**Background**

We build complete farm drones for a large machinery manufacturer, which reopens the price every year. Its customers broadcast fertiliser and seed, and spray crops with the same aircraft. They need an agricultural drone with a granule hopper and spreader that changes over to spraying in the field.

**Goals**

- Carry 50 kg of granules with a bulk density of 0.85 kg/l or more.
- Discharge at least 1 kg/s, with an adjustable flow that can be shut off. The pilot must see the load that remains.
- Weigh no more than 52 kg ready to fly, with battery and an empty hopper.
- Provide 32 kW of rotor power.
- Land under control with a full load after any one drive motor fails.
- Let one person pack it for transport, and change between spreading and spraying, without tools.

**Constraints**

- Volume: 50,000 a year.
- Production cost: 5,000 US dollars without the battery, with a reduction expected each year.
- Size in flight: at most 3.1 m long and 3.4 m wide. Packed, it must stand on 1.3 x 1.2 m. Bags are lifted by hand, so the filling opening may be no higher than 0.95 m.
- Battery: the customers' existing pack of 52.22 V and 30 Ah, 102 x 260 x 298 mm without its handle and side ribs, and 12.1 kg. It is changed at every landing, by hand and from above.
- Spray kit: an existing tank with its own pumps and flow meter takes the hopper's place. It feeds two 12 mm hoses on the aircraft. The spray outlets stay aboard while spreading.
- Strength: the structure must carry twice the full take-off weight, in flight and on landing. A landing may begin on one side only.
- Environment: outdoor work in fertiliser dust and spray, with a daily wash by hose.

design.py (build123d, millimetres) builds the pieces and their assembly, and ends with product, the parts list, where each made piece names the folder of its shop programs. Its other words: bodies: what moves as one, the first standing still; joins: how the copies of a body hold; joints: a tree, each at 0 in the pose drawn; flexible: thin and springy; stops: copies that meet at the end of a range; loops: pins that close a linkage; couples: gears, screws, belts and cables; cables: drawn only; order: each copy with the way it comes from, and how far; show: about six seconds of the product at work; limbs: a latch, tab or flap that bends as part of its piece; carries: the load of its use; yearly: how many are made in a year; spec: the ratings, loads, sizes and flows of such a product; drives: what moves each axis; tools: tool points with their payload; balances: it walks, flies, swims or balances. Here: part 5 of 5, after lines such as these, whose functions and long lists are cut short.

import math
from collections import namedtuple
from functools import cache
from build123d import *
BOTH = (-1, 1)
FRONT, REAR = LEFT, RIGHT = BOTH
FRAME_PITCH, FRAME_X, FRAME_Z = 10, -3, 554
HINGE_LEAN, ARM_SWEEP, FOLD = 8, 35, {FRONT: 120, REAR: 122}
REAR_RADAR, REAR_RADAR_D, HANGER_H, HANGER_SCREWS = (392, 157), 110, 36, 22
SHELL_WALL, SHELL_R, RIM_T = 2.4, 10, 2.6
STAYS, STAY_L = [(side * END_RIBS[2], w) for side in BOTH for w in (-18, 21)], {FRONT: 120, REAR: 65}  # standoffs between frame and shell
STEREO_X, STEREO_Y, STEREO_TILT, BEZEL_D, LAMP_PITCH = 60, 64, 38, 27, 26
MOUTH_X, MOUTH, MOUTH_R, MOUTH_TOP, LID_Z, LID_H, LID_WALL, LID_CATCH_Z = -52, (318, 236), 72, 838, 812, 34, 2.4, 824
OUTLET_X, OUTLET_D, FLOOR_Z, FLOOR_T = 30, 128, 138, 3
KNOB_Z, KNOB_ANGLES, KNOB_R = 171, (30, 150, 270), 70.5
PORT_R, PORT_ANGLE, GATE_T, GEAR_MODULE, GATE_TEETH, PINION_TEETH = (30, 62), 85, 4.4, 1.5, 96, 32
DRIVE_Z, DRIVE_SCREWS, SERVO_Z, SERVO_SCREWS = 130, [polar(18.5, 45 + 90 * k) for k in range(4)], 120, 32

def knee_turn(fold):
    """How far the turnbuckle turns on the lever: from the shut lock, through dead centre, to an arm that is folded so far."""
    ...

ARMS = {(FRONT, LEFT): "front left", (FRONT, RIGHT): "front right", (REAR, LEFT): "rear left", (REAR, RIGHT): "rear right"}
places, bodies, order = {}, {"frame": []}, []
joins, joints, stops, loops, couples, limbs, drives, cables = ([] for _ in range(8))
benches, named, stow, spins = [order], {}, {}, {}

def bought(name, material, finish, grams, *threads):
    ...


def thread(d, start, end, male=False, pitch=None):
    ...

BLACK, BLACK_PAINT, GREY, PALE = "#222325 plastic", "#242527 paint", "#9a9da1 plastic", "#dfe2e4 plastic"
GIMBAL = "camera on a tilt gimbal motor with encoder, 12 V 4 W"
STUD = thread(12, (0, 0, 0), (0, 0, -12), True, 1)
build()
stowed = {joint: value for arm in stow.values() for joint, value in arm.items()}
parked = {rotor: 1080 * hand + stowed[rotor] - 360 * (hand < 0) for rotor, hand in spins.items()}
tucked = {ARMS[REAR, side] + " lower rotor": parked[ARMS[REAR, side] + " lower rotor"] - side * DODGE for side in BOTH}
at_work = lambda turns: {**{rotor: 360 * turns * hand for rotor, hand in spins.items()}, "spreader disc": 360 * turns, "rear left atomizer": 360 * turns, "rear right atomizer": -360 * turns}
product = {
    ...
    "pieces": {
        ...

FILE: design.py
        "Rear radar": bought("phased-array radar 12 V 18 W, rear", "ASA", "#3a3b3e plastic", 560, *(thread(5, (k * HANGER_SCREWS, 0, HANGER_H), (k * HANGER_SCREWS, 0, HANGER_H + 11)) for k in BOTH)),
        "RTK antenna": bought("RTK helix antenna, M12 x 1 stud", "ASA", GREY, 45, STUD),
        "Rod antenna": bought("rod antenna 2.4 and 5.8 GHz, M12 x 1 stud", "ASA", BLACK, 16, STUD),
        "Upper stereo pair": bought("stereo camera pair 12 V 3 W, forward and upward", "aluminium", BLACK, 70, *(thread(3, (0, k * (STEREO_Y + 26), -SHELL_WALL), (0, k * (STEREO_Y + 26), -SHELL_WALL - 8)) for k in BOTH)),
        "Lower stereo pair": bought("stereo camera pair 12 V 3 W, downward", "aluminium", BLACK, 60, *(thread(3, (0, k * 30, 0), (0, k * 30, 8)) for k in BOTH)),
        "Camera gimbal": bought(GIMBAL, "ASA", "#3a3b3e plastic", 80, *(thread(3, (0, k * 14, 0), (0, k * 14, 8)) for k in BOTH)),
        "Camera": bought(GIMBAL, "aluminium", BLACK, 40),
        "Lamp": bought("twin-lens LED lamp 12 V 6 W", "aluminium", BLACK, 40, thread(3, (0, 0, 0), (0, 0, -8), True)),
        "Nose spacer": bought(f"male-female hexagon standoff M5 x {STAY_L[FRONT]} + 8, 8 across flats, steel", "steel", "zinc steel", 51, thread(5, (0, 0, 0), (0, 0, -8), True), thread(5, (0, 0, STAY_L[FRONT]), (0, 0, STAY_L[FRONT] - 11))),
        "Tail spacer": bought(f"male-female hexagon standoff M5 x {STAY_L[REAR]} + 8, 8 across flats, aluminium 7075", "aluminium 7075-T6", "aluminium", 10, thread(5, (0, 0, 0), (0, 0, -8), True), thread(5, (0, 0, STAY_L[REAR]), (0, 0, STAY_L[REAR] - 11))),
        "Insert M4": {"bought": "INSERT M4x6"},
        "Insert M5": {"bought": "INSERT M5x5"},
        "Screw M3x6": {"bought": "ISO4762 M3x6"},
        "Screw M3x8": {"bought": "ISO4762 M3x8"},
        "Screw M4x8": {"bought": "ISO4762 M4x8"},
        "Screw M4x10": {"bought": "ISO4762 M4x10"},
        "Screw M4x30": {"bought": "ISO4762 M4x30"},
        "Screw M4x35": {"bought": "ISO4762 M4x35"},
        "Screw M4x80": {"bought": "ISO4762 M4x80"},
        "Screw M5x10": {"bought": "ISO4762 M5x10"},
        "Screw M5x12": {"bought": "ISO4762 M5x12"},
        "Screw M5x20": {"bought": "ISO4762 M5x20"},
        "Screw M5x35": {"bought": "ISO4762 M5x35"},
        "Screw M5x45": {"bought": "ISO4762 M5x45"},
        "Screw M5x75": {"bought": "ISO4762 M5x75"},
        "Screw M6x10": {"bought": "ISO4762 M6x10"},
        "Screw M6x16": {"bought": "ISO4762 M6x16"},
        "Screw M6x22": {"bought": "ISO4762 M6x22"},
        "Tapping screw 2.9x13": {"bought": "TAPPING 2.9x13"},
        "Tapping screw 2.9x32": {"bought": "TAPPING 2.9x32"},
        "Tapping screw 3.5x16": {"bought": "TAPPING 3.5x16"},
        "Nut M3": {"bought": "ISO4032 M3"},
        "Nut M4": {"bought": "ISO4032 M4"},
        "Wing nut": bought("self-locking wing nut M4", "stainless steel 304", "stainless steel", 2, thread(4, (0, 0, 0), (0, 0, 5))),
        "Lock nut M5": {"bought": "ISO7040 M5"},
        "Lock nut M6": {"bought": "ISO7040 M6"},
        "Lock nut M10": {"bought": "ISO7040 M10"},
        "Panel nut M12": {"bought": "ISO4035 M12x1"},
    },
    "bodies": bodies, "joins": joins, "joints": joints, "stops": stops, "loops": loops, "couples": couples, "limbs": limbs, "drives": drives,
    # 52 V rail, 60 V when full: battery (fuse and main switch inside; 240 A in hover at full load, 700 A peak) - blade socket - its 12 mm copper posts, bolted under the tail's bus bars
    #   - 35 mm2 trunk on bolted lugs, through the left beam - the nose's bus bars. No rotor current runs in a power board's foil.
    #   Eight rotor motors, 4.5 kW each (87 A from the rail; 95 A in the phases at 19 N m): bus bars - power plug - 2 x 8 mm2 and a signal lead through conduit, hinge and tube
    #   - supply plug - controller board - phase plug - 3 x 8 mm2. Sensorless, no brakes; each controller limits its current and temperature.
    #   Payload module, 20 A, from the tail board's fused outlet: atomizer motors and valves by the lance leads, or spreader motor, gate servo and hopper sensor by the spreader lead; three load cells.
    # 12 V: each power board has two fused 75 V converters of 3.5 A behind a surge clamp, and a fuse at each socket.
    #   Flight rail, 3 A, fed by both boards through diodes and the link in the right beam: avionics, and from it radio, stereo pairs and camera gimbal.
    #   Auxiliary rail, 2.5 A, one for each board: radar, lock sensors, and the switched socket (lamps in the nose).
    # Rotor CAN and stop line: avionics - nose board - link - tail board, and on each board to the signal pins of its four power plugs.
    # Sensor CAN: avionics, both radars, the battery's management board (tail's flight socket), the payload module (tail's switched socket),
    #   and each power board's processor, which reads two lock sensors and the rail's voltage.
    # All four antennas go to the radio module, those for RTK through the right beam. The two RTK antennas give the heading, so no compass sits near the bus bars.
    # Stop: the battery's button opens its main switch; the remote control's emergency stop, or a broken lead, drops the stop line, which turns every bridge off; the valves shut without power.
    "cables": cables,
    "order": order,
    "tools": [{"on": "Hopper-1", "at": [MOUTH_X, 0, FRAME_Z], "payload_kg": 50}],
    "carries": [{"on": ["Hopper-1"], "newtons": 490}],
    "balances": True,
    "show": [{"light": True, "seconds": 0.3},
             {"move": {**at_work(3), "camera tilt": 90, "hopper gate": PORT_ANGLE + 3}, "seconds": 2.4, "steady": True},
             {"move": parked, "seconds": 0.7},
             {"move": {joint: value for joint, value in stowed.items() if joint not in spins}, "seconds": 0.8},
             *({"move": {ARMS[end, side] + " turnbuckle": knee_turn(FOLD[end]) for side in BOTH}, "seconds": 1.2} for end in BOTH),
             {"move": tucked, "seconds": 0.3}],
    "spec": {"grams": 52000, "volts": 52.22, "watts": 32000,
             "flows": [{"of": "granules", "bar": 0, "in": [OUTLET_X + sum(PORT_R) / 2, 20, KNOB_Z], "out": [OUTLET_X + sum(PORT_R) / 2, 0, SERVO_Z],
                        "open": {"hopper gate": 0}, "shut": {"hopper gate": PORT_ANGLE + 3}, "bore": 20}]},
}
